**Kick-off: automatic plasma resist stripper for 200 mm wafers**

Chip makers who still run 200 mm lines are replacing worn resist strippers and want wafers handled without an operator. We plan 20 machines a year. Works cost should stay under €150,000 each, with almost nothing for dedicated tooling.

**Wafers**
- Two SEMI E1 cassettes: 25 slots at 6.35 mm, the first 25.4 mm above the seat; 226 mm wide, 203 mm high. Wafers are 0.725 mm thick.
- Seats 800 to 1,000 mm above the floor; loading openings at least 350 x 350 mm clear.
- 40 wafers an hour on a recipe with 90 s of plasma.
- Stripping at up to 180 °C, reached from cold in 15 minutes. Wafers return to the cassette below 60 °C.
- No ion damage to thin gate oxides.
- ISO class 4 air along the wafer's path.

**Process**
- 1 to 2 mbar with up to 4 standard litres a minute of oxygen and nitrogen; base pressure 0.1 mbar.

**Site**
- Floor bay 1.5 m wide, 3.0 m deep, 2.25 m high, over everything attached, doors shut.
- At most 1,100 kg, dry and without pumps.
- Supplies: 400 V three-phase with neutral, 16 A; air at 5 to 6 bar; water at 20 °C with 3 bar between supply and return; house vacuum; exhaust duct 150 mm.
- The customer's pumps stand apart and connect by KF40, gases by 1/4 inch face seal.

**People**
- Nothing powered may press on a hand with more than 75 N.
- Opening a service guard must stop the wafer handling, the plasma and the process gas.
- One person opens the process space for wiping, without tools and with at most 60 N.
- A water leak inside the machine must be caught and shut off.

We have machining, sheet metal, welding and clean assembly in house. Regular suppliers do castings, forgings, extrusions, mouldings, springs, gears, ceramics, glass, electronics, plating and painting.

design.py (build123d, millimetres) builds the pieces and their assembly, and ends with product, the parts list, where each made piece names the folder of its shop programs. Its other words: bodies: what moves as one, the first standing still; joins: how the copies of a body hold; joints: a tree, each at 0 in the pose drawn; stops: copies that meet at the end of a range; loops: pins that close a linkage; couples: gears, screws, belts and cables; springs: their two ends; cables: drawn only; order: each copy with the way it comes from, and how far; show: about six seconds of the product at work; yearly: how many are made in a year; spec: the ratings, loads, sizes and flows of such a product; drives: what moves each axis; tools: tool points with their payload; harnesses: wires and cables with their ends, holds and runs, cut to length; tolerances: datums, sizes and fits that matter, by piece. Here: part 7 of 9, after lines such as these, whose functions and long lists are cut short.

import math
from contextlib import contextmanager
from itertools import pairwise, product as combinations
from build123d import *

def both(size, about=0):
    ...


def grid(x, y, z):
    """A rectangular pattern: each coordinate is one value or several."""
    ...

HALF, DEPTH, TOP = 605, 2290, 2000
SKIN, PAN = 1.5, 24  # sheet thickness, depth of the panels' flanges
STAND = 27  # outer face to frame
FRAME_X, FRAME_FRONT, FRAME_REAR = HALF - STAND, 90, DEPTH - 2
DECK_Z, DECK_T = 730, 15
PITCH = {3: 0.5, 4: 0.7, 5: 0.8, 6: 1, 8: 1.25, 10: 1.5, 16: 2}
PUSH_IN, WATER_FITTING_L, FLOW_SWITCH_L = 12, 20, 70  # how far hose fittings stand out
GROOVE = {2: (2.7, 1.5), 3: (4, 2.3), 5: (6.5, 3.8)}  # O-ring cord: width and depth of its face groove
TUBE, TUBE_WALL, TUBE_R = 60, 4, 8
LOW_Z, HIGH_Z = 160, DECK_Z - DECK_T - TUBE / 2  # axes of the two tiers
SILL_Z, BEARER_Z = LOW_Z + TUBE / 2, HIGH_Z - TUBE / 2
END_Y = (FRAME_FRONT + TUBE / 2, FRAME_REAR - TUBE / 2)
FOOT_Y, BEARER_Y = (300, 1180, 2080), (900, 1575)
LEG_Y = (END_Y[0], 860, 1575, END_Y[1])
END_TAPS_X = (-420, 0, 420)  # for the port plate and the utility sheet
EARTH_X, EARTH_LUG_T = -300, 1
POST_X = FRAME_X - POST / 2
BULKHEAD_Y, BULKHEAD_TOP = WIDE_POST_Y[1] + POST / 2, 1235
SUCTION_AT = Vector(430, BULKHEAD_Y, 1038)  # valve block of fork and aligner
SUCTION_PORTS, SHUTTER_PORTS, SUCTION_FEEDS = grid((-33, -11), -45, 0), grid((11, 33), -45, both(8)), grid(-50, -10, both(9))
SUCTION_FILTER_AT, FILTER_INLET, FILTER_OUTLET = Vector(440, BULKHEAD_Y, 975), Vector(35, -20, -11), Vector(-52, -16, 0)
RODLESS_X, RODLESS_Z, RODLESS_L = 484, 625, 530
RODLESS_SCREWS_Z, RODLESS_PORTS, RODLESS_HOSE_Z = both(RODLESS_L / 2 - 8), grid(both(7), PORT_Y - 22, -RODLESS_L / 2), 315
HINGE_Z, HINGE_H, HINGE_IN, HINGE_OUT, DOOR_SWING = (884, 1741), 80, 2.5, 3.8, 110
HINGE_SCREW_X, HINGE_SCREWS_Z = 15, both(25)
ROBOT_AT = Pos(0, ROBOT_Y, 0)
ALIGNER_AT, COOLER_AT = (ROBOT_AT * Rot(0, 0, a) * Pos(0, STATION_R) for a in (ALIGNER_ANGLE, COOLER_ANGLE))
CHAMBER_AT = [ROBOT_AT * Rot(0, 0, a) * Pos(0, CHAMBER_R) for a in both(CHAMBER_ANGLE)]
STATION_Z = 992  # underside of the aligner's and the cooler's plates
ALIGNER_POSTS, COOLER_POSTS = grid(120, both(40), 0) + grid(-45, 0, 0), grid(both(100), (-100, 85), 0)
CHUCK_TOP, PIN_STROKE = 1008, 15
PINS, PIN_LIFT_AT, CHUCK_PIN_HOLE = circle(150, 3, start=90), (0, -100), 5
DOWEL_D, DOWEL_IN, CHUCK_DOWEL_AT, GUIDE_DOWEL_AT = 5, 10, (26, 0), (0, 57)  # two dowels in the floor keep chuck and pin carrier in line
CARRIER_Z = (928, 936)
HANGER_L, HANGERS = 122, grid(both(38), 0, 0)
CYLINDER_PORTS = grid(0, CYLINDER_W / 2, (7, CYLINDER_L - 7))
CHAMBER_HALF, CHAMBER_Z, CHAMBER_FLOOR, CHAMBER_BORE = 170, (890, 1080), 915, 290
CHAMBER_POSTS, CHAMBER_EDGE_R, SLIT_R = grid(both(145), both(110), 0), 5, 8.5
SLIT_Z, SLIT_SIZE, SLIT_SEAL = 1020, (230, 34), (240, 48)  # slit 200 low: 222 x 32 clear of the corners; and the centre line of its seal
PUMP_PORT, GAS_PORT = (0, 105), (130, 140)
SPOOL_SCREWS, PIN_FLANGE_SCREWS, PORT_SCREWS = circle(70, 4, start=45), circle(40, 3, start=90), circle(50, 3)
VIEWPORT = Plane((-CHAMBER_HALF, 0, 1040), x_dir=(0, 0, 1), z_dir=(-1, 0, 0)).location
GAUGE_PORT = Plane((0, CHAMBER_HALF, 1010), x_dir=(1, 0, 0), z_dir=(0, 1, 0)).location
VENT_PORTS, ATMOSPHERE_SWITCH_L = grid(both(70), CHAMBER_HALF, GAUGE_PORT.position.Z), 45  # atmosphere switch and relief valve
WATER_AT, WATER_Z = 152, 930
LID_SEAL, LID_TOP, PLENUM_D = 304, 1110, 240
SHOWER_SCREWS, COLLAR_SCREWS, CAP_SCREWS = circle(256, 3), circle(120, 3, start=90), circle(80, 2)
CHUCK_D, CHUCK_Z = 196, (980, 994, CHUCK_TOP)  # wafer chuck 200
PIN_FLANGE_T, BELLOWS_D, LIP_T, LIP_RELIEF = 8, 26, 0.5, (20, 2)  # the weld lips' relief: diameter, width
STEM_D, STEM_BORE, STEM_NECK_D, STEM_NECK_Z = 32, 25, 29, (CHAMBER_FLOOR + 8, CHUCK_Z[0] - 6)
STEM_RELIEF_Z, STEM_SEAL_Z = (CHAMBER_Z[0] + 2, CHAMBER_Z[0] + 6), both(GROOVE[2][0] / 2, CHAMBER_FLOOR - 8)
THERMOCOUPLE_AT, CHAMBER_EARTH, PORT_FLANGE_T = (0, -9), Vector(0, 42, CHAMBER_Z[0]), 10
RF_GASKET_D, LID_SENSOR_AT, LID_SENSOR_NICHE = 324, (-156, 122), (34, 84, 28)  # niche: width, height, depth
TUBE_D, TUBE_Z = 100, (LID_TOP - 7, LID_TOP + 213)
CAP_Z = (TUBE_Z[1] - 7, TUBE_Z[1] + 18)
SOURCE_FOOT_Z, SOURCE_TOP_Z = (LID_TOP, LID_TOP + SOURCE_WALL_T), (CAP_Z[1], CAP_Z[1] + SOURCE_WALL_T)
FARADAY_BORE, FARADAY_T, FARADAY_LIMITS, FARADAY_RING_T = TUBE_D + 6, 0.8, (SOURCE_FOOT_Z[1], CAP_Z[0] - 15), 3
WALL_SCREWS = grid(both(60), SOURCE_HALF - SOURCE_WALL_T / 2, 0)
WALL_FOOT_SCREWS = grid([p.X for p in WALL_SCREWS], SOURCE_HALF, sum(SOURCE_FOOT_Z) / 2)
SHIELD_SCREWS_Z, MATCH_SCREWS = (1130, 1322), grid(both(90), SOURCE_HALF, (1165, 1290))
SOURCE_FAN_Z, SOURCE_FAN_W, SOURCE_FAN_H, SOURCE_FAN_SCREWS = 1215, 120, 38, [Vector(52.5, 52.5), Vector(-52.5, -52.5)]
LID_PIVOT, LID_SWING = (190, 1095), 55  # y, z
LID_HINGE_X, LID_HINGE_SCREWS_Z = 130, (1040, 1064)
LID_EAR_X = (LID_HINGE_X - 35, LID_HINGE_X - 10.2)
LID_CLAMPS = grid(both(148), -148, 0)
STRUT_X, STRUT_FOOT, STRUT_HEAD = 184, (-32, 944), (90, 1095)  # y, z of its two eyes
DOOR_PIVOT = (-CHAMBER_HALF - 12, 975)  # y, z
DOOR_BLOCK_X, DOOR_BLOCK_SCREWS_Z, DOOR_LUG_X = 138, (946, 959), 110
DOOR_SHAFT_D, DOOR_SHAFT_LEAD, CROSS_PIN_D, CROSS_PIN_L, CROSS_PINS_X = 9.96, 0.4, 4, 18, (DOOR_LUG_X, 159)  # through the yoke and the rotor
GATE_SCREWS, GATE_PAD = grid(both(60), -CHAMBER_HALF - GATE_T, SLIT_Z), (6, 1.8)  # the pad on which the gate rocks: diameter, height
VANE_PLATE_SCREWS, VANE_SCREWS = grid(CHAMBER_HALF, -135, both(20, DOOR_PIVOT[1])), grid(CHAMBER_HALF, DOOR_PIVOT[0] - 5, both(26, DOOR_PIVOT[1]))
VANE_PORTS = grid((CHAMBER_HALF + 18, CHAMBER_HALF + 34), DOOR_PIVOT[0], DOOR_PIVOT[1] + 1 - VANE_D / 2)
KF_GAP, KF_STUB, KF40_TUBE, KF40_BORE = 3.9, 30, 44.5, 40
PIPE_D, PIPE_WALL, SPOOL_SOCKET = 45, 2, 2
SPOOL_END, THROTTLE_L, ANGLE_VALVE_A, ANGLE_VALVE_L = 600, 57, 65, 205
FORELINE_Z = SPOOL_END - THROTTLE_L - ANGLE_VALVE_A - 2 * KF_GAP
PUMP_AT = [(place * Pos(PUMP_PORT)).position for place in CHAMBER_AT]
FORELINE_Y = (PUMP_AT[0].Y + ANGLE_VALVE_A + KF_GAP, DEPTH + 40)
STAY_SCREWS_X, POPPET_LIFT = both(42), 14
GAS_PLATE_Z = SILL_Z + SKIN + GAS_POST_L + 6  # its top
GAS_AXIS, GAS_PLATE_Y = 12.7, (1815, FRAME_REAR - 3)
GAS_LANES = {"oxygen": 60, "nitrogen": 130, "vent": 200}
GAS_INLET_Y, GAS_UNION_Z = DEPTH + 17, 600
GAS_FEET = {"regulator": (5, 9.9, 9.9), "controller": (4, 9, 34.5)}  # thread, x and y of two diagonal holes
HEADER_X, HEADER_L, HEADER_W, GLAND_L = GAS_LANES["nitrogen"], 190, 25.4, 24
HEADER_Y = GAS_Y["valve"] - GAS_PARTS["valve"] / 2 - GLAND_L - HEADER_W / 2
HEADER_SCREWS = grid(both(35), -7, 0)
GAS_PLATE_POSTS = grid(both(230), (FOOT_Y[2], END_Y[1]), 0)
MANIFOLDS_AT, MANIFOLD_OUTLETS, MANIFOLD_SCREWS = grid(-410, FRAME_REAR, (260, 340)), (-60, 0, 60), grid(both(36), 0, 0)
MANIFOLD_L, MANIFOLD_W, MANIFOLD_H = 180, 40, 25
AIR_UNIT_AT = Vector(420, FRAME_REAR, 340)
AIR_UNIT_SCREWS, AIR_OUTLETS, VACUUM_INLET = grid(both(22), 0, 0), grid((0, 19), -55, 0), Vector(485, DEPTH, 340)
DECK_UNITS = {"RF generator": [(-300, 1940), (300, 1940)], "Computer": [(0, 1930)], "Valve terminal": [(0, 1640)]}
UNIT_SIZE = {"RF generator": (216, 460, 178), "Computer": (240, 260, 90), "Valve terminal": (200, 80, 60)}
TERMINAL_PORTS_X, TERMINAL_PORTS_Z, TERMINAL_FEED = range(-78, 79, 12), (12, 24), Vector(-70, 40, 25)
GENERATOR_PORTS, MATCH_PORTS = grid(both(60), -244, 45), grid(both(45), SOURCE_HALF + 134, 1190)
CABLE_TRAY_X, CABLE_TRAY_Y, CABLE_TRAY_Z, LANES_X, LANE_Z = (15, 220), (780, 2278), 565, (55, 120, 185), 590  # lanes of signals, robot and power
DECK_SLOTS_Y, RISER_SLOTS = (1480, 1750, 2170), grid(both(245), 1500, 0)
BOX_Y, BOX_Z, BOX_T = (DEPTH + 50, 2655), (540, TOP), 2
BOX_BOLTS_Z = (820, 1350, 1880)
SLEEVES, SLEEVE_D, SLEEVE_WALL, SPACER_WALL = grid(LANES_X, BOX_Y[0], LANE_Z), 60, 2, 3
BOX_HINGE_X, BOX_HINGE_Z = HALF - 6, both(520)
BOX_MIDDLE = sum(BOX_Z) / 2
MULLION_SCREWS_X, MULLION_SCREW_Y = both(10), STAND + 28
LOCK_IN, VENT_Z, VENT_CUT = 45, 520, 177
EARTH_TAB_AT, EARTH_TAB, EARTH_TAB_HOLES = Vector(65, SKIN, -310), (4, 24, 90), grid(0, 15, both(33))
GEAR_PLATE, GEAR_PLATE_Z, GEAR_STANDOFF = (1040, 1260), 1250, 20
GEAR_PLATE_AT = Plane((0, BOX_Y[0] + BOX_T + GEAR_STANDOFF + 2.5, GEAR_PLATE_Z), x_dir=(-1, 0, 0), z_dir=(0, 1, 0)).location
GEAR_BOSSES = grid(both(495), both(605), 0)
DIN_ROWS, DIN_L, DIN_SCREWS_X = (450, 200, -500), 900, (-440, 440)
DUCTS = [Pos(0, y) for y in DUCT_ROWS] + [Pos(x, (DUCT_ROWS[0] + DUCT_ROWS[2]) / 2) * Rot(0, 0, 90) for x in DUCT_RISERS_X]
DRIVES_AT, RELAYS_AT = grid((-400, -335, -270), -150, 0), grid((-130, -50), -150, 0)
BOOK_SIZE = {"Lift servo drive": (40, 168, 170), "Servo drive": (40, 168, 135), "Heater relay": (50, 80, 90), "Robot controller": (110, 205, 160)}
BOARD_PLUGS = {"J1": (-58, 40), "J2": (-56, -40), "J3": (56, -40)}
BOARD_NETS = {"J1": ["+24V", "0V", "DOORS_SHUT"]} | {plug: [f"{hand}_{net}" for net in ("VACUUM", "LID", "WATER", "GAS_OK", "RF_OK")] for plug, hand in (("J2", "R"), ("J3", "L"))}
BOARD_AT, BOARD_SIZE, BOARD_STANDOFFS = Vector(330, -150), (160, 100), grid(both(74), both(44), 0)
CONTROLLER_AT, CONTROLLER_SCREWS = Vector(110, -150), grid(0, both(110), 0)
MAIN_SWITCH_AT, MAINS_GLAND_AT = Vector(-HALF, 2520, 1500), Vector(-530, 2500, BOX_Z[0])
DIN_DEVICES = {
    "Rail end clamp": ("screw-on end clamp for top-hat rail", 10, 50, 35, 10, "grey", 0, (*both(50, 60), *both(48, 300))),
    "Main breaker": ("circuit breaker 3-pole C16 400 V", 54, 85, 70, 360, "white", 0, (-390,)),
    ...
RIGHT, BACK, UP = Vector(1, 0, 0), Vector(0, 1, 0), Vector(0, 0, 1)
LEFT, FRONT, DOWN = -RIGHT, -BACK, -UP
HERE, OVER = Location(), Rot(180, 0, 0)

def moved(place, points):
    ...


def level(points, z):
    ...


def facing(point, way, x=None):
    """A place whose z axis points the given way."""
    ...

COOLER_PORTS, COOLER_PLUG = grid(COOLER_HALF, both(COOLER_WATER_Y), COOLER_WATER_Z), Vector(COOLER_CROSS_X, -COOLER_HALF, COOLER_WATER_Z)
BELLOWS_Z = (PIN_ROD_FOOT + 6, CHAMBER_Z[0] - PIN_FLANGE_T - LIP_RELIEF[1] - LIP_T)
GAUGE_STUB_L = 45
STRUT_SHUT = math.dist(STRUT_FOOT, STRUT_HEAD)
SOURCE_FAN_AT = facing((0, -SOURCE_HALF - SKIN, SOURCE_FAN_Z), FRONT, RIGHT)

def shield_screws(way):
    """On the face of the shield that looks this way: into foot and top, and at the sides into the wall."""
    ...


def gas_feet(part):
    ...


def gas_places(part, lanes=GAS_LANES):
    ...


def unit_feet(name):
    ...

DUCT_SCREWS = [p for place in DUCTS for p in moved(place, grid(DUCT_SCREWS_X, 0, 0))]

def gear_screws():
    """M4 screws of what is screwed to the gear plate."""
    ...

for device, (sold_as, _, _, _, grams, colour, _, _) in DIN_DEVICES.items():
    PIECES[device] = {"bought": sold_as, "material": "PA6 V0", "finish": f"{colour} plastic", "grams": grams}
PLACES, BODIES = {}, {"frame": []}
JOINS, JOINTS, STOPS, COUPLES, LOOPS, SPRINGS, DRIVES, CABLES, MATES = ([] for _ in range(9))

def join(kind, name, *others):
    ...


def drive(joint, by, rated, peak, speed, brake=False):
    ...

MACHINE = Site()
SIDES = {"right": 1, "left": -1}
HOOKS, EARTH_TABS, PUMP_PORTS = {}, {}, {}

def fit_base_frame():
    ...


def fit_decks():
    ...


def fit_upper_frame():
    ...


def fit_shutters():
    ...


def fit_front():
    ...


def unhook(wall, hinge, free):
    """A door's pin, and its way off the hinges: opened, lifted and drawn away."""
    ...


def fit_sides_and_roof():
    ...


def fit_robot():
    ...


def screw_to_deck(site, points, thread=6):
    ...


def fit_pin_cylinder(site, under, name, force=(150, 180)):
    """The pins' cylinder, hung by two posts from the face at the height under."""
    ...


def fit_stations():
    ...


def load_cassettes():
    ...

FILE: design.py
def fit_kf_clamp(site, size, first, second):
    """The clamp round two flanges whose middle plane is the site's."""
    for half, way in (("nut", BACK), ("plain", FRONT)):
        site.at(Rot(0, 0, 90)).put(f"{size} clamp {half} half", way=way, travel=40, join=("clamp", first, second))


def fit_chuck(site, name):
    pins, lift = site.on(f"{name} pins"), site.at(Pos(PIN_LIFT_AT))
    with site.group(f"{name} pin lift", DOWN, 100):
        flange = lift.put("Bellows flange")
        bellows = lift.put("Pin bellows", (0, 0, BELLOWS_Z[0]), DOWN, join=("weld", flange))
        lift.on(pins.body).put("Pin rod", way=DOWN, travel=120)
        lift.o_ring(20, 3, Pos(0, 0, CHAMBER_Z[0]))
    lift.screw("Cap", 4, 16, level(PIN_FLANGE_SCREWS, CHAMBER_Z[0] - PIN_FLANGE_T), DOWN)
    SPRINGS.append({"copy": bellows, "from": ["frame", lift.point((0, 0, BELLOWS_Z[1]))], "to": [pins.body, lift.point((0, 0, BELLOWS_Z[0]))]})
    fit_pin_cylinder(site, CHAMBER_Z[0], pins.body)
    carrier = pins.put("Pin carrier", travel=170)
    pins.screw("Vented", 6, 16, (*PIN_LIFT_AT, CARRIER_Z[1]))
    with site.group(f"{name} chuck", UP, 230):
        base = site.put("Chuck base")
        heater = site.put("Chuck heater", travel=150)
        plate = site.put("Chuck plate", join=("braze", base, heater))
        site.put("Chuck stem", way=DOWN, travel=130, join=("braze", base))
        site.o_ring(STEM_NECK_D - 0.5, 2, Pos(0, 0, STEM_SEAL_Z[0]) * OVER, GROOVE[2][0] / 2, in_place="opened")
        site.put("Chuck thermocouple", (*THERMOCOUPLE_AT, CHUCK_Z[1]), DOWN, 150)
    site.put("Stem nut", way=DOWN)
    site.put("Heater terminal cap", way=DOWN, join=("press", heater))
    pins.put("Lift pin", PINS, UP, 160, join=("rests", carrier))
    MATES.append([plate, "wafer chuck 200", site.point((0, 0, CHUCK_TOP)), [0, 0, 1]])


def fit_slit_door(site, name):
    door, (y, z) = site.on(name), DOOR_PIVOT
    for side in (-1, 1):
        block = site.put("Slit door block", (side * DOOR_BLOCK_X, 0, 0), FRONT)
        site.screw("Cap", 5, 20, grid(side * DOOR_BLOCK_X, y + 1, DOOR_BLOCK_SCREWS_Z), FRONT)
        site.put("Slit door bush", facing((side * DOOR_BLOCK_X, y, z), RIGHT * side), LEFT * side, join=("press", block))
    with site.group(name, FRONT):
        gate = door.put("Slit door")
        door.put("Slit seal", way=BACK, join=("glue", gate))
        door.put("Slit door yoke", way=FRONT)
        door.put("Gate shoulder screw", [facing(p, FRONT) for p in GATE_SCREWS], FRONT, 22)
    shaft = door.put("Slit door shaft", way=LEFT, travel=350)
    with site.group(f"{name} actuator", RIGHT):
        site.put("Vane actuator plate")
        vane = site.unit(["Vane actuator body", ("Vane actuator rotor", name)], RIGHT)
        site.screw("Cap", 5, 12, VANE_SCREWS, LEFT)
    site.screw("Cap", 5, 16, moved(Pos(6, 0), VANE_PLATE_SCREWS), RIGHT)
    door.put("Cross pin", [facing(p, BACK) for p in grid(CROSS_PINS_X, y - 10, z)], FRONT, 25, join=("press", shaft))
    drive(site.joint(name, "hinge", name, (0, y, z), RIGHT, (0, 90)), vane, 7.6, 9.1, 120)


def fit_source(lid, name):
    """Lid, baffles, quartz tube, coil, shield and matching unit. Gives the lid's copy."""
    foot, head = lid.at(Pos(0, 0, LID_TOP)), lid.at(Pos(0, 0, CAP_Z[0]) * OVER)
    plate = lid.put("Chamber lid")
    with lid.group(f"{name} baffles", DOWN):
        lid.put("Shower plate")
        lid.put("Deflector")
        lid.screw("Vented", 4, 12, (0, 0, CHAMBER_Z[1] - 5), DOWN)
    lid.screw("Vented", 4, 12, level(SHOWER_SCREWS, CHAMBER_Z[1] - 5), DOWN)
    foot.put("Tube cushion")
    foot.o_ring(TUBE_D - 1, 4, HERE, 1.65, "FFKM")
    lid.put("Source foot")
    lid.put("Plasma tube")
    with lid.group(f"{name} Faraday shield", UP, 230):
        ring = lid.put("Faraday ring")
        lid.put("Faraday shield", join=("solder", ring))
    lid.screw("Cap", 4, 20, level(COLLAR_SCREWS, FARADAY_LIMITS[0] + FARADAY_RING_T))
    with lid.group(f"{name} coil", UP, 260):
        lid.put("Source wall")
        match = lid.put("RF matching unit", way=BACK)
        lid.screw("Cap", 5, 12, moved(Pos(0, 3), MATCH_SCREWS), BACK)
        join("crimp", lid.put("RF coil", way=FRONT), match)
    lid.screw("Cap", 4, 16, WALL_FOOT_SCREWS, BACK)
    with lid.group(f"{name} cap"):
        lid.put("Source cap")
        head.put("Tube cushion")
        head.o_ring(TUBE_D - 1, 4, HERE, 1.65, "FFKM")
        head.put("Tube collar")
        head.screw("Cap", 4, 12, level(COLLAR_SCREWS, 5))
    lid.put("Source top plate")
    lid.screw("Cap", 5, 20, level(CAP_SCREWS + WALL_SCREWS, SOURCE_TOP_Z[1]))
    with lid.group(f"{name} shield", FRONT, 300):
        lid.put("Source shield")
        lid.put("Source fan", SOURCE_FAN_AT, FRONT)
        lid.at(SOURCE_FAN_AT).screw("Button", 4, 8, level(SOURCE_FAN_SCREWS, -SKIN), DOWN)
    for way in (LEFT, FRONT, RIGHT):
        lid.screw("Button", 4, 8, shield_screws(way), way)
    fittings = lid.put("Gas fitting", [(*GAS_PORT, LID_TOP), (0, 0, CAP_Z[1])])
    lid.put("Gas riser", join=("crimp", *fittings))
    return plate


def fit_lid(site, name, body):
    lid = site.on(name)
    with site.group(name):
        plate = fit_source(lid, name)
    site.put("Lid hinge block", grid(both(LID_HINGE_X), 0, 0), BACK)
    site.screw("Cap", 6, 25, grid(both(LID_HINGE_X), LID_PIVOT[0] - 6, LID_HINGE_SCREWS_Z), BACK)
    for side in (-1, 1):
        lid.put("Shoulder screw", facing((side * LID_EAR_X[1], *LID_PIVOT), RIGHT * side), RIGHT * side, 45)
    strut = lid.at(facing((STRUT_X, *STRUT_HEAD), Vector(0, *STRUT_FOOT) - Vector(0, *STRUT_HEAD), RIGHT))  # rod down, so that oil lies on its seal
    tube, rod = f"{name} strut", f"{name} strut rod"
    parts = strut.unit([("Lid strut tube", tube), ("Lid strut rod", rod)], RIGHT)
    site.put("Shoulder screw", facing((CHAMBER_HALF, *STRUT_FOOT), RIGHT), RIGHT)
    lid.put("Shoulder screw", facing((CHAMBER_HALF, *STRUT_HEAD), RIGHT), RIGHT)
    undone, out = {}, 42 / PITCH[8] * 360
    for k, at in enumerate(level(LID_CLAMPS, LID_TOP), 1):
        site.on(knob := f"{name} clamp {k}").put("Lid clamp screw", at)
        undone[site.joint(knob, "screw", knob, at + DOWN * 35, UP, (0, out), pitch=PITCH[8], comes_out=True)] = out
    site.joint(name, "hinge", name, (0, *LID_PIVOT), LEFT, (0, LID_SWING), after=undone, holds_by=parts)
    strut.joint(tube, "hinge", tube, (0, 0, 0), RIGHT)
    strut.on(tube).joint(rod, "slide", rod, (0, 0, 140), UP)
    LOOPS.append({"between": [rod, site.body], "at": strut.point((0, 0, STRUT_SHUT)), "axis": strut.way(RIGHT)})
    STOPS.extend([{"joint": name, "at": 0, "between": [plate, body]}, {"joint": name, "at": LID_SWING, "between": parts[::-1]}])


def fit_chamber(hand, place):
    site, (low, top) = MACHINE.at(place), CHAMBER_Z
    with site.group(f"{hand} process module", UP, 300):
        body = site.put("Chamber body")
        site.put("Pin rod bush", (*PIN_LIFT_AT, 0), DOWN, join=("press", body))
        for piece, at in (("Chuck dowel", CHUCK_DOWEL_AT), ("Guide dowel", GUIDE_DOWEL_AT)):
            site.put(piece, (*at, CHAMBER_FLOOR - DOWEL_IN), travel=180, join=("press", body))
        site.put("Water fitting", [facing(p, BACK) for p in grid(both(WATER_AT), CHAMBER_HALF, WATER_Z)], BACK)
        site.put("Water plug", facing((-CHAMBER_HALF, -WATER_AT, WATER_Z), LEFT), LEFT)
        inlet = site.put("Gas fitting", Pos(*GAS_PORT, low) * OVER, DOWN)
        site.put("Gas feed tube", (*GAS_PORT, 0), DOWN, join=("crimp", inlet, f"Gas union-{1 + list(SIDES).index(hand)}"))
        fit_chuck(site, hand)
        site.put("Earth screw", facing(CHAMBER_EARTH + DOWN * EARTH_LUG_T, DOWN), DOWN)
        site.put("Pumping ring", travel=110, join=("rests", body))
        port = site.at(VIEWPORT)
        port.o_ring(24, 3, HERE)
        port.put("Viewport window")
        port.put("Viewport ring")
        port.screw("Cap", 4, 16, level(PORT_SCREWS, 10))
        port.put("Endpoint sensor")
        port = site.at(GAUGE_PORT)
        port.o_ring(24, 3, HERE)
        stub = port.put("Gauge stub")
        port.screw("Cap", 4, 16, level(PORT_SCREWS, 10))
        seal = port.at(Pos(0, 0, GAUGE_STUB_L + KF_GAP / 2))
        seal.put("KF16 ring")
        fit_kf_clamp(seal, "KF16", stub, seal.put("Capacitance gauge", (0, 0, KF_GAP / 2)))
        for piece, at in zip(("Atmosphere switch", "Relief valve"), VENT_PORTS):
            site.put(piece, facing(at, BACK), BACK)
        with site.at(Pos(PUMP_PORT)).group(f"{hand} spool", DOWN) as spool:
            tube = spool.put("Spool tube")
            spool.put("Spool flange", join=("weld", tube))
            end = spool.put("KF40 weld stub", (0, 0, SPOOL_END), DOWN, join=("weld", tube))
            spool.o_ring(46, 3, Pos(0, 0, low))
        spool.screw("Cap", 5, 20, level(SPOOL_SCREWS, low - 10), DOWN)
        site.put("Chamber post", level(CHAMBER_POSTS, DECK_Z), DOWN)
        fit_slit_door(site, f"{hand} slit door")
        site.o_ring(LID_SEAL, 5, Pos(0, 0, top))
        site.o_ring(8, 2, Pos(*GAS_PORT, top))
        site.put("RF gasket", (0, 0, top - GROOVE[2][1] / 2), UP, 10)
        site.put("Lid sensor", (*LID_SENSOR_AT, top), path=[DOWN * 14, LEFT * 40])
        fit_lid(site, f"{hand} lid", body)
    screw_to_deck(site, CHAMBER_POSTS, 8)
    MATES.append([body, "slit 200 low", site.point((0, -CHAMBER_HALF, SLIT_Z)), site.way(FRONT)])
    return end


def fit_pump_line(hand, at, spool):
    """Throttle and isolation valve hang from the spool; the foreline runs to the rear."""
    seal = MACHINE.at(Pos(at.X, at.Y, SPOOL_END - KF_GAP / 2) * Rot(0, 180, 0))
    seal.put("KF40 ring")
    site = seal.at(Pos(0, 0, KF_GAP / 2))
    throttle = site.unit(["Throttle valve body", ("Throttle valve disc", name := f"{hand} throttle")])
    fit_kf_clamp(seal, "KF40", spool, throttle[0])
    drive(site.joint(name, "hinge", name, (0, -40, THROTTLE_L / 2), BACK, (0, 90)), throttle, 1, 1.5, 180)
    seal = site.at(Pos(0, 0, THROTTLE_L + KF_GAP / 2))
    seal.put("KF40 ring")
    site = seal.at(Pos(0, 0, KF_GAP / 2) * Rot(0, 0, 180))
    valve = site.unit(["Isolation valve body", ("Isolation valve poppet", name := f"{hand} isolation valve")])
    fit_kf_clamp(seal, "KF40", throttle[0], valve[0])
    drive(site.joint(name, "slide", name, (0, 0, 120), UP, (0, POPPET_LIFT)), valve, 300, 400, 30)
    line = MACHINE.at(facing((at.X, FORELINE_Y[0], FORELINE_Z), BACK, RIGHT))
    line.put("KF40 ring", (0, 0, -KF_GAP / 2))
    with line.group(f"{hand} foreline", UP, 1000):
        tube = line.put("Foreline tube")
        line.put("Foreline stay", (0, 0, FRAME_REAR - FORELINE_Y[0]), join=("weld", tube))
        inner = line.put("KF40 weld stub", way=DOWN, join=("weld", tube))
        outer = line.put("KF40 weld stub", Pos(0, 0, FORELINE_Y[1] - FORELINE_Y[0]) * OVER, join=("weld", tube))
    fit_kf_clamp(line.at(Pos(0, 0, -KF_GAP / 2)), "KF40", valve[0], inner)
    PUMP_PORTS[outer] = line.at(Pos(0, 0, FORELINE_Y[1] - FORELINE_Y[0]) * OVER)
    MATES.append([outer, "KF40 flange", [at.X, FORELINE_Y[1], FORELINE_Z], [0, 1, 0]])


def fit_gas_panel():
    m, panel = MACHINE, MACHINE.at(Pos(0, 0, GAS_PLATE_Z))
    headers = []
    with m.group("gas panel", path=[UP * 15, BACK * 1100]):
        panel.put("Gas plate")
        for hand, side in SIDES.items():
            with panel.group(f"{hand} gas header"):
                headers.append(panel.put("Gas header", Pos(side * HEADER_X, HEADER_Y, GAS_AXIS) * Rot(0, 90 - 90 * side, 0)))
                beads = grid([side * x for x in GAS_LANES.values()], HEADER_Y + HEADER_W / 2 + GLAND_L, GAS_AXIS)
                panel.put("Gas weld gland", [facing(p, FRONT) for p in beads], BACK, join=("weld", headers[-1]))
            panel.screw("Cap", 4, 30, moved(Pos(side * HEADER_X, HEADER_Y, 2 * GAS_AXIS), HEADER_SCREWS))
        train = [("valve", {"Gas valve": GAS_LANES}), ("controller", {"Mass flow controller": ("oxygen", "nitrogen"), "Soft vent valve": ("vent",)}),
                 ("filter", {"Gas filter": ("oxygen", "nitrogen"), "Vent filter": ("vent",)}), ("regulator", {"Gas regulator": GAS_LANES})]
        for part, pieces in train:
            for piece, lanes in pieces.items():
                panel.put(piece, gas_places(part, lanes), BACK)
            if part in GAS_FEET:
                panel.screw("Cap", GAS_FEET[part][0], 12, [at + p + DOWN * 6 for at in gas_places(part) for p in gas_feet(part)], DOWN)
        panel.put("Gas inlet cap", [facing((p.X, GAS_INLET_Y, GAS_AXIS), BACK) for p in gas_places("regulator")], BACK)
        for hand, header, place in zip(SIDES, headers, CHAMBER_AT):
            line = m.put(f"{hand.title()} gas line", join=("weld", header))
            m.at(place).put("Gas union", (*GAS_PORT, GAS_UNION_Z), join=("crimp", line))
    panel.screw("Cap", 6, 16, GAS_PLATE_POSTS)
    MATES.extend([f"Gas regulator-{k}", "face seal 1/4 male", [p.X, GAS_INLET_Y, GAS_PLATE_Z + GAS_AXIS], [0, 1, 0]] for k, p in enumerate(gas_places("regulator"), 1))


def fit_services():
    m = MACHINE
    for piece, places in DECK_UNITS.items():
        m.put(piece, level(places, DECK_Z))
        m.screw("Cap", 5, 12, [p for at in places for p in moved(Pos(*at, DECK_Z + 2), unit_feet(piece))])
    with m.group("utility sheet", BACK, 120):
        m.put("Utility sheet")
        for at, watched in zip(MANIFOLDS_AT, (2, 0)):  # return and supply
            bar = m.at(Pos(at))
            bar.put("Water manifold", way=FRONT)
            bar.screw("Button", 5, 10, moved(Pos(0, 2), MANIFOLD_SCREWS), BACK)
            bar.put("Water plug", facing((MANIFOLD_L / 2, -MANIFOLD_W / 2, 0), RIGHT), RIGHT)
            for k, outlet in enumerate(grid(MANIFOLD_OUTLETS[::-1], -MANIFOLD_W, 0)):
                bar.put("Flow switch" if k < watched else "Water fitting", facing(outlet, FRONT, RIGHT), FRONT)
        m.put("Water check valve", facing(MANIFOLDS_AT[0], BACK), BACK)
        m.put("Water inlet valve", MANIFOLDS_AT[1], BACK)
        inlet = m.at(facing(VACUUM_INLET, BACK))
        inlet.put("Vacuum inlet")
        inlet.put("Vacuum inlet nut", way=DOWN)
        m.put("Air service unit", AIR_UNIT_AT, FRONT)
        m.screw("Button", 5, 10, moved(Pos(AIR_UNIT_AT + BACK * 2), AIR_UNIT_SCREWS), BACK)
    m.screw("Button", 6, 12, grid(END_TAPS_X, DEPTH, (LOW_Z, HIGH_Z)), BACK)
    m.screw("Button", 5, 10, grid([p.X + x for p in PUMP_AT for x in STAY_SCREWS_X], DEPTH, FORELINE_Z), BACK)
    for flange, port in PUMP_PORTS.items():
        port.put("Pump port cap", way=DOWN, travel=20, join=("snap", flange))


def fit_gear_plate(plate):
    plate.put("Gear plate")
    rails = plate.put("DIN rail", grid(0, DIN_ROWS, 0))
    plate.screw("Button", 4, 8, grid(DIN_SCREWS_X, DIN_ROWS, 1))
    for piece, (*_, row, places) in DIN_DEVICES.items():
        kind, way, travel = ("clamp", RIGHT, DIN_L) if piece == "Rail end clamp" else ("snap", UP, 60)
        plate.put(piece, grid(places, DIN_ROWS[row], 0), way, travel, join=(kind, rails[row]))
    plate.put("Wiring duct", DUCTS[:3])
    plate.put("Riser duct", DUCTS[3:])
    plate.screw("Button", 4, 8, level(DUCT_SCREWS, 2))
    plate.put("Lift servo drive", DRIVES_AT[:1])
    plate.put("Servo drive", DRIVES_AT[1:])
    plate.put("Heater relay", RELAYS_AT)
    plate.put("Robot controller", CONTROLLER_AT)
    plate.screw("Button", 4, 8, level(gear_screws(), 3))
    board = plate.at(Pos(BOARD_AT))
    board.put("Board standoff", BOARD_STANDOFFS)
    board.put("Interlock board", (0, 0, 10))
    board.screw("Button", 3, 6, level(BOARD_STANDOFFS, 11.6))


def fit_rear_box():
    m, inside = MACHINE, BOX_Y[0] + BOX_T
    plate = m.at(GEAR_PLATE_AT)
    rear = m.at(Pos(0, BOX_Y[1], BOX_MIDDLE) * Rot(0, 0, 180))
    with m.group("rear box", BACK, 120):
        back = m.put("Box back")
        spacers = m.put("Box spacer tube", grid(both(POST_X), 0, 0), FRONT, join=("weld", back))
        m.put("Cable sleeve", [facing(p, FRONT) for p in SLEEVES], FRONT, join=("weld", back))
        m.put("Rear sheet", way=FRONT, join=("weld", *spacers))
        plate.put("Gear plate boss", level(GEAR_BOSSES, -GEAR_STANDOFF - 2.5), join=("weld", back))
        floor = m.put("Box floor", (0, 0, BOX_Z[0] + BOX_T / 2), DOWN, join=("weld", back))
        top = m.put("Box top", (0, 0, BOX_Z[1] - BOX_T / 2), join=("weld", back))
        rear.put("Box stile", grid(both(BOX_HINGE_X - HINGE_SCREW_X), 0, 0), FRONT, join=("weld", back, floor, top))
        for piece, place in (("Main switch", facing(MAIN_SWITCH_AT, LEFT, BACK)), ("Mains gland", facing(MAINS_GLAND_AT, DOWN))):
            m.at(place).put(piece, travel=80)
            m.at(place).put("Box panel nut", way=DOWN, travel=70)
    m.screw("Cap", 8, 60, grid(both(POST_X), inside, BOX_BOLTS_Z), BACK)
    with plate.group("gear plate", UP, 350):
        fit_gear_plate(plate)
    plate.screw("Button", 6, 12, GEAR_BOSSES)
    rear.put("Box mullion", way=FRONT)
    for way in (UP, DOWN):
        rear.screw("Button", 5, 10, grid(MULLION_SCREWS_X, MULLION_SCREW_Y, way.Z * (BOX_Z[1] - BOX_MIDDLE)), way)
    for hand, free in (("Left", 1), ("Right", -1)):
        name, wall = f"{hand.lower()} box door", rear.at(Pos(-free * BOX_HINGE_X, 0))
        door, hinges = wall.on(name), grid(0, 0, BOX_HINGE_Z)
        leaves = wall.put(f"{hand} hinge frame leaf", hinges, FRONT)
        wall.screw("Button", 5, 10, [p + q for p in hinges for q in grid(free * HINGE_SCREW_X, STAND - 2.5, HINGE_SCREWS_Z)], FRONT)
        pin, way_off = unhook(wall, hinges[0], free)
        with wall.group(name, **way_off):
            panel = door.put("Box door", Rot(0, 90 - 90 * free, 0))
            door.put(f"{hand} hinge door leaf", hinges, LEFT * free, join=("weld", panel))
            tab = EARTH_TABS[free] = door.at(Pos(free * EARTH_TAB_AT.X, EARTH_TAB_AT.Y, EARTH_TAB_AT.Z))
            tab.put("Door earth tab", way=BACK, join=("weld", panel))
            tab.put("Earth screw", facing(EARTH_TAB_HOLES[1] + RIGHT * free * (EARTH_TAB[0] / 2 + EARTH_LUG_T), RIGHT * free), RIGHT * free)
        lock = door.at(keyhole := facing((free * (BOX_HINGE_X - LOCK_IN), 0, 0), FRONT, RIGHT * free))
        through_vent = [BACK * 45, Vector(free * (LOCK_IN - BOX_HINGE_X / 2), 0, -VENT_Z), FRONT * 150]
        parts = [lock.put("Box lock housing", join=("snap", panel)), door.on(f"{name} lock").put("Box lock cam", keyhole, path=through_vent)]
        for piece, z in (("Box filter fan", -VENT_Z), ("Box outlet filter", VENT_Z)):
            door.put(piece, (free * BOX_HINGE_X / 2, 0, z), FRONT, 90, join=("snap", panel))
        lock.joint(f"{name} lock", "hinge", f"{name} lock", (0, 0, -15), UP, (0, 90), holds_by=parts)
        wall.joint(name, "hinge", name, pin, DOWN * free, (0, DOOR_SWING), lifts_off=True, after={f"{name} lock": 90}, holds_by="hand")
        STOPS.extend([{"joint": name, "at": 0, "between": [panel, floor]}, {"joint": name, "at": DOOR_SWING, "between": [panel, leaves[0]]}])


fit_base_frame()
fit_gas_panel()
fit_decks()
FORK_POINT = fit_robot()
fit_stations()
for chamber, chamber_place, pump_place in zip(SIDES, CHAMBER_AT, PUMP_AT):
    fit_pump_line(chamber, pump_place, fit_chamber(chamber, chamber_place))
fit_services()
load_cassettes()
fit_upper_frame()
fit_shutters()
fit_front()
fit_rear_box()
fit_sides_and_roof()


# ---------------------------------------------------------------- Hoses and cables

HARNESSES = []
HOSE = {3: "PU hose 3x2", 4: "PU hose 4x2.5", 6: "PU hose 6x4", 8: "PU hose 8x6"}
CABLE_D = {kind: d for d, kind in HOSE.items()} | {
    "2x0.25 cable": 4.2, "3x0.25 cable": 4.3, "4x0.25 cable": 4.8, "5x0.25 cable": 5.2, "8x0.25 cable": 6.3, "18x0.25 cable": 8.7, "2x0.75 cable": 5.6,
    "4x0.25 screened cable": 5.3, "8x0.25 screened cable": 6.8, "4x0.25 screened thermocouple cable": 5.3, "6x0.5 screened cable": 7.2,
    "3x0.14 robot cable": 3.5, "4x0.14 screened robot cable": 4.4, "4x0.25 screened robot cable": 5.3,
    "3x1.5 silicone cable": 8, "3x1.5 cable": 7.1, "2x1.5 cable": 6.6, "5x2.5 cable": 12.8, "Cat6": 5.5, "RG-400 coax": 5}
WIRE_D = {0.5: 1.7, 0.75: 2.3, 1.5: 3, 2.5: 3.7, 4: 4.2, 6: 4.8}

PLUG_L = {"M8": 30, "M12": 40, "D-sub": 34, "RJ45": 22, "C19": 52, "pluggable": 10, "ferrule": 5, "spade": 12, "ring": 11}
CORE_COLOURS = ("white brown green yellow grey pink blue red black violet grey-pink red-blue "
                "white-green brown-green white-yellow yellow-brown white-grey grey-brown").split()  # DIN 47100
LIVE_COLOURS, NEUTRALS = ("brown", "black", "grey"), {"N", "1N", "R_HEAT_N", "L_HEAT_N"}
NET_COLOURS = dict.fromkeys(NEUTRALS, "blue") | {"PE": "green-yellow"}
# IEC 60584-3: extension wire takes each thermocouple as far as its instrument's cold junction
KX_WIRES = {f"{hand}_{use}{pole}": f"{colour} thermocouple KX" for hand in "RL" for use in ("TEMP", "LIMIT") for pole, colour in (("+", "green"), ("-", "white"))}
TIER_PITCH, CORNER_CUT, MOUNT_H = 8, 2, 1
GEAR = MACHINE.at(GEAR_PLATE_AT)
INNER_X, UNDER_DECK = FRAME_X - TUBE, DECK_Z - DECK_T  # inner face of the base frame, underside of the decks
TERMINAL = MACHINE.at(Pos(*DECK_UNITS["Valve terminal"][0], DECK_Z))
SUCTION_BLOCK, SUCTION_FILTER = MACHINE.at(Pos(SUCTION_AT)), MACHINE.at(Pos(SUCTION_FILTER_AT))
ALIGNER, COOLER, ROBOT = (MACHINE.at(place) for place in (ALIGNER_AT, COOLER_AT, ROBOT_AT))
MODULES = {side: MACHINE.at(place) for side, place in zip(SIDES.values(), CHAMBER_AT)}
GENERATORS = {side: MACHINE.at(Pos(*at, DECK_Z)) for side, at in zip((-1, 1), DECK_UNITS["RF generator"])}


class Node:
    """An end or a hold of a harness, on that copy of a piece whose origin lies nearest. A hold stands off its face by the bundle's radius."""

    def __init__(self, label, site, at, way, key=None, piece=None, off=Vector(), nets="", **words):
        self.label, self.at, self.way, self.off, self.nets = label, Vector(site.point(at)), Vector(site.way(way)), Vector(site.way(off)), nets.split()
        self.words, self.passing = {k: site.way(v) if isinstance(v, Vector) else v for k, v in words.items()}, []
        if piece:
            distances = [(place.position - self.at).length for place in PLACES[piece]]
            self.words[key] = f"{piece}-{1 + distances.index(min(distances))}"

    def place(self):
        across = math.hypot(*self.passing) * (1.2 if len(self.passing) > 1 else 1)
        return self.at + self.off * (across / 2 + 0.5)

    def entry(self):
        return {"at": MACHINE.point(self.place()), "along": list(self.way), **self.words}


class End(Node):
    """Its nets are in the order of its pins."""

    def __init__(self, piece, at, out, site=MACHINE, by="fitting", nets="", **words):
        super().__init__(piece.lower(), site, at, out, "on", piece, nets=nets, by=by, **words)

    def place(self):
        return self.at + self.way * PLUG_L.get(self.words["by"].split()[0], 0)

    def entry(self):
        return {"at": list(self.at), "out": list(self.way), **self.words}


class Terminals(End):
    """A device's terminals along the site's x, in as many tiers as its width calls for."""

    def __init__(self, piece, at, out, site, width, pitch, nets=""):
        super().__init__(piece, at, out, site, "ferrule", nets)
        self.site, self.columns, self.pitch = site.at(Pos(at)), int(width // pitch), pitch

    def entry(self):
        tiers = math.ceil(len(self.nets) / self.columns)
        columns = math.ceil(len(self.nets) / tiers)
        pins = grid([self.pitch * (k - (columns - 1) / 2) for k in range(columns)], 0, [TIER_PITCH * (k - (tiers - 1) / 2) for k in range(tiers)])
        return super().entry() | {"pins": {str(k): self.site.point(p) for k, p in enumerate(pins[:len(self.nets)], 1)}}


class Jacket(End):
    """Where a cable's jacket ends, or the cable leaves the machine."""

    def __init__(self, at, along, by="strip"):
        Node.__init__(self, by, MACHINE, at, along, by=by)

    def entry(self):
        return Node.entry(self) | {"out": list(self.way)}


class BoardPlug(End):
    def __init__(self, ref, site):
        super().__init__("Interlock board", (*BOARD_PLUGS[ref], 10), UP, site, "pluggable", " ".join(BOARD_NETS[ref]), ref=ref)

    def entry(self):
        return {"board": self.words["on"], "ref": self.words["ref"], "keyed": "coding pegs"}


def tie(piece, at, along, off, site=MACHINE, **words):
    return Node("tie", site, at, along, "tie", piece, off, **words)


def mount(piece, at, along, off, site=MACHINE, **words):
    """A tie on a self-adhesive base."""
    return Node("mount", site, Vector(at) + off * MOUNT_H, along, "on", piece, off, by="glue", **words)


def fork(at, along, site=MACHINE):
    return Node("fork", site, at, along)


class Harness:
    """A tree of runs. Each is cut to the length of a smooth curve through its points, or of straight lines where it is dressed."""

    def __init__(self, name, after):
        self.words, self.names, self.near, self.runs = {"name": name, "after": after, "wires": [], "cables": []}, {}, {}, []
        HARNESSES.append(self)

    def run(self, *way, slack=0, **words):
        """Ends, holds and the points between them, in the direction of the holds. Gives the last."""
        self.runs.append((way, slack, words))
        for pair in pairwise(stop for stop in way if isinstance(stop, Node)):
            for node, other in (pair, pair[::-1]):
                self.names.setdefault(node, f"{node.label} {1 + sum(known.label == node.label for known in self.names)}")
                self.near.setdefault(node, []).append(other)
        return way[-1]

    def path(self, first, last, behind=None):
        onward = (self.path(node, last, first) for node in self.near[first] if node is not behind)
        return [last] if first is last else next(([first, *rest] for rest in onward if rest), [])

    def thread(self, d, first, second):
        for node in self.path(first, second):
            node.passing.append(d)
        return self.names[first], self.names[second]

    def cable(self, kind, first, second, nets="", amps=0.1):
        """The nets take the next pins of both ends; a dash leaves one free."""
        (start, end), cores = self.thread(CABLE_D[kind], first, second), []
        colours = iter(LIVE_COLOURS if NEUTRALS & set(nets.split()) else CORE_COLOURS)
        for net in nets.split():
            first.nets.append(net)
            second.nets.append(net)
            if net != "-":
                cores.append([net, str(len(first.nets)), str(len(second.nets)), NET_COLOURS.get(net) or next(colours), 0 if net == "PE" else amps])
        self.words["cables"].append({"kind": kind, "d": CABLE_D[kind], "from": start, "to": end} | ({"cores": cores} if cores else {}))

    def line(self, kind, *way, nets="", amps=0.1):
        self.cable(kind, way[0], self.run(*way), nets, amps)

    def wire(self, net, first, second, mm2, colour, amps):
        pins = [f"{name}.{len(end.nets) - end.nets[::-1].index(net)}" for name, end in zip(self.thread(WIRE_D[mm2], first, second), (first, second))]
        self.words["wires"].append([net, *pins, f"{mm2} mm2 {NET_COLOURS.get(net, colour)}", amps])

    def bond(self, terminal, lug, mm2):
        for end in (terminal, lug):
            end.nets.append("PE")
        self.wire("PE", terminal, lug, mm2, None, 0)

    def link(self, ends, colour, usual, sizes):
        """Each net goes from end to end. Its size is square millimetres and amperes."""
        for net in dict.fromkeys(net for end in ends for net in end.nets):
            mm2, amps = sizes.get(net, usual)
            for first, second in pairwise(end for end in ends if net in end.nets):
                self.wire(net, first, second, mm2, KX_WIRES.get(net, colour), amps)

    def via(self, way, slack, dressed):
        stops, via = [k for k, stop in enumerate(way) if isinstance(stop, Node)], [self.names[way[0]]]
        for a, b in pairwise(stops):
            first, last, points = way[a], way[b], [Vector(p) for p in way[a + 1:b]]
            through, tangents = [first.place(), *points, last.place()], [first.way, -last.way if "on" in last.words and isinstance(last, End) else last.way]
            curve = Polyline(*through) if dressed else Edge.make_spline(through, tangents)
            via += [math.ceil(curve.length + slack - dressed * CORNER_CUT * len(points)), *[[round(v, 1) for v in p] for p in points], self.names[last]]
        return via

    def entry(self):
        ends, holds = ({name: node.entry() for node, name in self.names.items() if isinstance(node, End) == wanted} for wanted in (True, False))
        return self.words | {"ends": ends, "holds": holds, "runs": [{"via": self.via(way, slack, "dressed" in words), **words} for way, slack, words in self.runs]}


def along_base(side, *places):
    """Holds on the inner face of a side of the base, from the rear to the front."""
    return [mount(piece, (side * INNER_X, y, z), FRONT, LEFT * side) for y in places for piece, z in [("Upright tube", BEARER_Z - 14) if y in LEG_Y else ("Deck tube", HIGH_Z - 12)]]


def under_deck(x, y, along):
    return mount("Handling deck" if y < BEARER_Y[0] else "Process deck", (x, y, UNDER_DECK), along, DOWN)


def lay_water():
    """Three circuits: on each side chamber wall, matching unit with coil and generator in series; and the cooling plate."""
    h, (back, supply), outlets = Harness("Cooling water", "@utility sheet"), MANIFOLDS_AT, grid(MANIFOLD_OUTLETS[::-1], -MANIFOLD_W, 0)
    feeds = [End("Water fitting", supply + p + FRONT * WATER_FITTING_L, FRONT) for p in outlets]
    drains = [End("Flow switch", back + p + FRONT * FLOW_SWITCH_L, FRONT) for p in outlets[:2]] + [End("Water fitting", back + outlets[2] + FRONT * WATER_FITTING_L, FRONT)]
    rise = fork((-450, 2050, 470), UP)
    for port in feeds + drains:
        h.run(port, rise)
    corner = h.run(rise, *along_base(-1, 1850, LEG_Y[2]), cover="ties")
    bearer = {side: mount("Cross tube", (x, BEARER_Y[1] - TUBE / 2, HIGH_Z - 15), RIGHT, FRONT) for side, x in ((-1, -340), (1, 150))}
    h.run(corner, (-465, 1495, 650), *bearer.values(), cover="ties")
    for (hand, side), feed, drain in zip(SIDES.items(), feeds, drains):
        site, riser = MODULES[side], RISER_SLOTS[side > 0] + UP * (DECK_Z - 5)
        generator = [End("RF generator", p, FRONT, GENERATORS[side]) for p in GENERATOR_PORTS[::side]]
        match = [End("RF matching unit", p, BACK, site) for p in MATCH_PORTS[::side]]
        wall = [End("Water fitting", p, BACK, site) for p in grid(both(WATER_AT), CHAMBER_HALF + WATER_FITTING_L, WATER_Z)[::side]]
        h.cable(HOSE[8], drain, h.run(bearer[side], riser + BACK * 15, riser + Vector(0, 75, 50), generator[0]))
        h.cable(HOSE[8], feed, h.run(bearer[side], riser + FRONT * 12, riser + Vector(0, -18, 150), wall[0]))
        Harness(f"{hand.title()} coil drain", "@utility sheet").line(HOSE[8], generator[1], site.point((-25 * side, 370, 1060)), match[0])
        Harness(f"{hand.title()} coil feed", "@utility sheet").line(HOSE[8], match[1], site.point((100 * side, 335, 1060)), wall[1])
    top = h.run(corner, *along_base(-1, 1220, LEG_Y[1]), (-450, 775, 655), (-390, 765, DECK_Z - 8), fork((-410, 780, 860), UP))
    for port, manifold in zip(COOLER_PORTS, (feeds[2], drains[2])):
        h.cable(HOSE[8], manifold, h.run(top, End("Water fitting", port + RIGHT * WATER_FITTING_L, RIGHT, COOLER)))


def valve_ports(station, count=2):
    return [End("Valve terminal", (TERMINAL_PORTS_X[station], -UNIT_SIZE["Valve terminal"][1] / 2, z), FRONT, TERMINAL) for z in TERMINAL_PORTS_Z[:count]]


def pin_cylinder_ports(site, under):
    return [End("Pin cylinder body", p + BACK * PUSH_IN, BACK, site.at(Pos(*PIN_LIFT_AT, under - HANGER_L))) for p in CYLINDER_PORTS]


def lay_chamber_air(hand, side):
    h, site, low, (x, y, _) = Harness(f"{hand.title()} chamber air", "@utility sheet"), MODULES[side], DECK_Z + 6, CHAMBER_POSTS[-1]
    rear = mount("Process deck", (-side * (x + 23), y, DECK_Z), FRONT, UP, site)
    front = h.run(rear, mount("Process deck", (-side * (x + 23), -y, DECK_Z), FRONT, UP, site))
    if side > 0:
        front = h.run(front, site.point((15 - x, -y - 40, low)), site.point((0, -y - 35, low)), mount("Process deck", (x, -y - 23, DECK_Z), RIGHT, UP, site))
    vane = [h.run(front, End("Vane actuator body", p + DOWN * PUSH_IN, DOWN, site)) for p in VANE_PORTS]
    under = h.run(rear, site.point((-side * (x + 5), y - 55, low + 4)), mount("Process deck", (-side * 95, 30, DECK_Z), RIGHT * side, UP, site))
    pins = [h.run(under, site.point((-side * 38, -12, low + z)), port) for port, z in zip(pin_cylinder_ports(site, CHAMBER_Z[0]), (25, 55))]
    for valve, port in zip([port for k in ((-1, -2) if side > 0 else (0, 1)) for port in valve_ports(k)], vane + pins):
        h.run(valve, rear)
        h.cable(HOSE[4], valve, port)


def lay_pilot_air():
    """Down through the deck to the gas valves, the isolation valves and the cooler's pins."""
    h, drop = Harness("Pilot air", "@utility sheet"), fork((-20, DECK_SLOTS_Y[0], BEARER_Z + 20), DOWN)
    fan = h.run(drop, (-20, 1520, BEARER_Z - 18), mount("Cross tube", (-20, BEARER_Y[1], BEARER_Z), BACK, DOWN), fork((-10, 1800, 530), BACK), cover="ties")
    gas = [h.run(fan, (0.8 * p.X, p.Y - 50, 490), End("Gas valve", p + UP * (GAS_PLATE_Z + 72), UP)) for p in sorted(gas_places("valve"), key=lambda p: p.X)]
    pumps = []
    for at, inward in zip(PUMP_AT[::-1], (RIGHT, LEFT)):
        port = Vector(at.X, at.Y, FORELINE_Z + ANGLE_VALVE_A - ANGLE_VALVE_L - PUSH_IN)
        pipe = mount("Foreline tube", Vector(at.X, 1450, FORELINE_Z) + inward * PIPE_D / 2, DOWN, inward)
        pumps.append(h.run(drop, (-15, 1475, 560), (0.4 * at.X, 1465, 520), pipe, port + Vector(0, 50, -45), End("Isolation valve body", port, DOWN)))
    post = h.run(drop, (-50, 1420, BEARER_Z - 20), under_deck(-100, 1200, FRONT), mount("Cross tube", (-220, BEARER_Y[0], BEARER_Z), FRONT, DOWN),
                 (-270, 770, DECK_Z - 8), tie("Station post", COOLER_POSTS[2] + Vector(10, 0, 830), UP, RIGHT, COOLER))
    pins = [h.run(post, COOLER.point((60, -35, z)), port) for port, z in zip(pin_cylinder_ports(COOLER, STATION_Z), (880, 905))]
    for valve, port in zip(valve_ports(2) + [valve_ports(k, 1)[0] for k in range(3, 11)], [*pins, pumps[0], *gas, pumps[1]]):
        h.run(valve, drop, slack=10)
        h.cable(HOSE[4], valve, port)


def lay_supplies():
    """Compressed air and house vacuum, along the right side of the base."""
    h, rise = Harness("Air and vacuum supply", "@port plate"), fork((470, 2120, 470), UP)
    sources = [End("Air service unit", AIR_UNIT_AT + p + FRONT * PUSH_IN, FRONT) for p in AIR_OUTLETS] + [End("Vacuum inlet", VACUUM_INLET + FRONT * 24, FRONT)]
    for port in sources:
        h.run(port, rise)
    gather = h.run(rise, *along_base(1, 1950))
    h.cable(HOSE[8], sources[0], h.run(gather, under_deck(200, DECK_SLOTS_Y[1] + 20, LEFT), (0, DECK_SLOTS_Y[1] + 15, UNDER_DECK),
                                End("Valve terminal", TERMINAL_FEED + BACK * PUSH_IN, BACK, TERMINAL)))
    top = h.run(gather, *along_base(1, LEG_Y[2], 1220, LEG_Y[1]), (450, 780, 660), (390, 785, DECK_Z - 8), mount("Bulkhead", (420, BULKHEAD_Y, 850), UP, FRONT), cover="ties")
    vacuum, air = (End("Suction valve block", p, LEFT, SUCTION_BLOCK) for p in SUCTION_FEEDS)
    h.cable(HOSE[6], sources[1], h.run(top, (335, BULKHEAD_Y - 8, 960), (330, BULKHEAD_Y - 8, 1020), air))
    h.cable(HOSE[6], sources[2], h.run(top, End("Suction filter", FILTER_INLET, DOWN, SUCTION_FILTER)))
    Harness("Filtered vacuum", "@port plate").line(HOSE[6], End("Suction filter", FILTER_OUTLET, LEFT, SUCTION_FILTER), (350, BULKHEAD_Y - 15, 1002), vacuum)


def lay_handler_air():
    Harness("Aligner suction", "@port plate").line(
        HOSE[4], End("Suction valve block", SUCTION_PORTS[1], FRONT, SUCTION_BLOCK), (420, 720, 980), tie("Station post", ALIGNER_POSTS[2] + Vector(-10, 0, 890), DOWN, LEFT, ALIGNER),
        ALIGNER.point((-35, 25, 845)), End("Aligner motor housing", (0, 0, STATION_Z - 78), DOWN, ALIGNER))
    h, drop, ports = Harness("Shutter air", "@port plate"), fork((440, 790, 960), DOWN), []
    corner = h.run(drop, (330, 750, DECK_Z - 8), (400, 700, HIGH_Z - 10), *along_base(1, 550, 300), cover="ties")
    across = h.run(corner, *[mount("End tube", (x, FRAME_FRONT + TUBE, HIGH_Z), LEFT, BACK) for x in (350, 0, -350)])
    for side, start in ((-1, across), (1, corner)):
        leg, barrel = h.run(start, mount("Upright tube", (side * INNER_X, END_Y[0], 430), DOWN, LEFT * side)), MACHINE.at(Pos(side * RODLESS_X, 0, RODLESS_Z))
        ports += [h.run(leg, (side * RODLESS_X + p.X, FRAME_FRONT, RODLESS_HOSE_Z), End("Shutter cylinder", p + DOWN * PUSH_IN, DOWN, barrel)) for p in RODLESS_PORTS]
    for at, port in zip(SHUTTER_PORTS, ports):
        h.run(valve := End("Suction valve block", at, FRONT, SUCTION_BLOCK), drop, slack=5)
        h.cable(HOSE[4], valve, port)


def handed(nets, hands="RL"):
    """The nets of the right or left side; a star stands for its letter."""
    return " ".join(nets.replace("*", f"{hand}_") for hand in hands)


def rail_terminals(piece, out, nets="", k=0, pitch=4.1, shift=0, width=0, height=0):
    _, full, tall, depth, _, _, row, places = DIN_DEVICES[piece]
    return Terminals(piece, Vector(places[k] + shift, DIN_ROWS[row], height or 0.75 * depth - 14) + out * tall / 2, out, GEAR, width or full, pitch, nets)


def book_terminals(piece, at, height, nets=""):
    width, tall, _ = BOOK_SIZE[piece]
    return Terminals(piece, at + Vector(0, -tall / 2, height), FRONT, GEAR, width - 4, 6, nets)


def drive_terminals(height, nets=""):
    return [book_terminals(piece, at, height, nets) for piece, at in zip(("Lift servo drive", "Servo drive", "Servo drive"), DRIVES_AT)]


def lay_lane(h, x, ends, front=0):
    """From the box through a sleeve and along the tray. Gives the fork in the sleeve and the ties by their y."""
    sleeve, ties = fork((x, BOX_Y[0], LANE_Z), FRONT), {y: tie("Cable tray", (x, y, CABLE_TRAY_Z), FRONT, UP) for y in TRAY_TIES_Y if y >= front}
    for end in ends:
        h.run(end, ((x + end.at.X) / 2, end.at.Y + 5, LANE_Z + 40), sleeve, cover="ties")
    h.run(sleeve, *ties.values(), cover="ties")
    return sleeve, ties


def through_deck(site, y, side):
    """The way from the tray up through the hole under a chamber."""
    hole = Vector(site.point((0, y, UNDER_DECK + 7)))
    return Vector(LANES_X[1] * 0.4 + hole.X * 0.5, hole.Y + 85, 640), hole + Vector(-20 * side, 12, -50), hole, fork((0, y, DECK_Z + 35), UP, site)
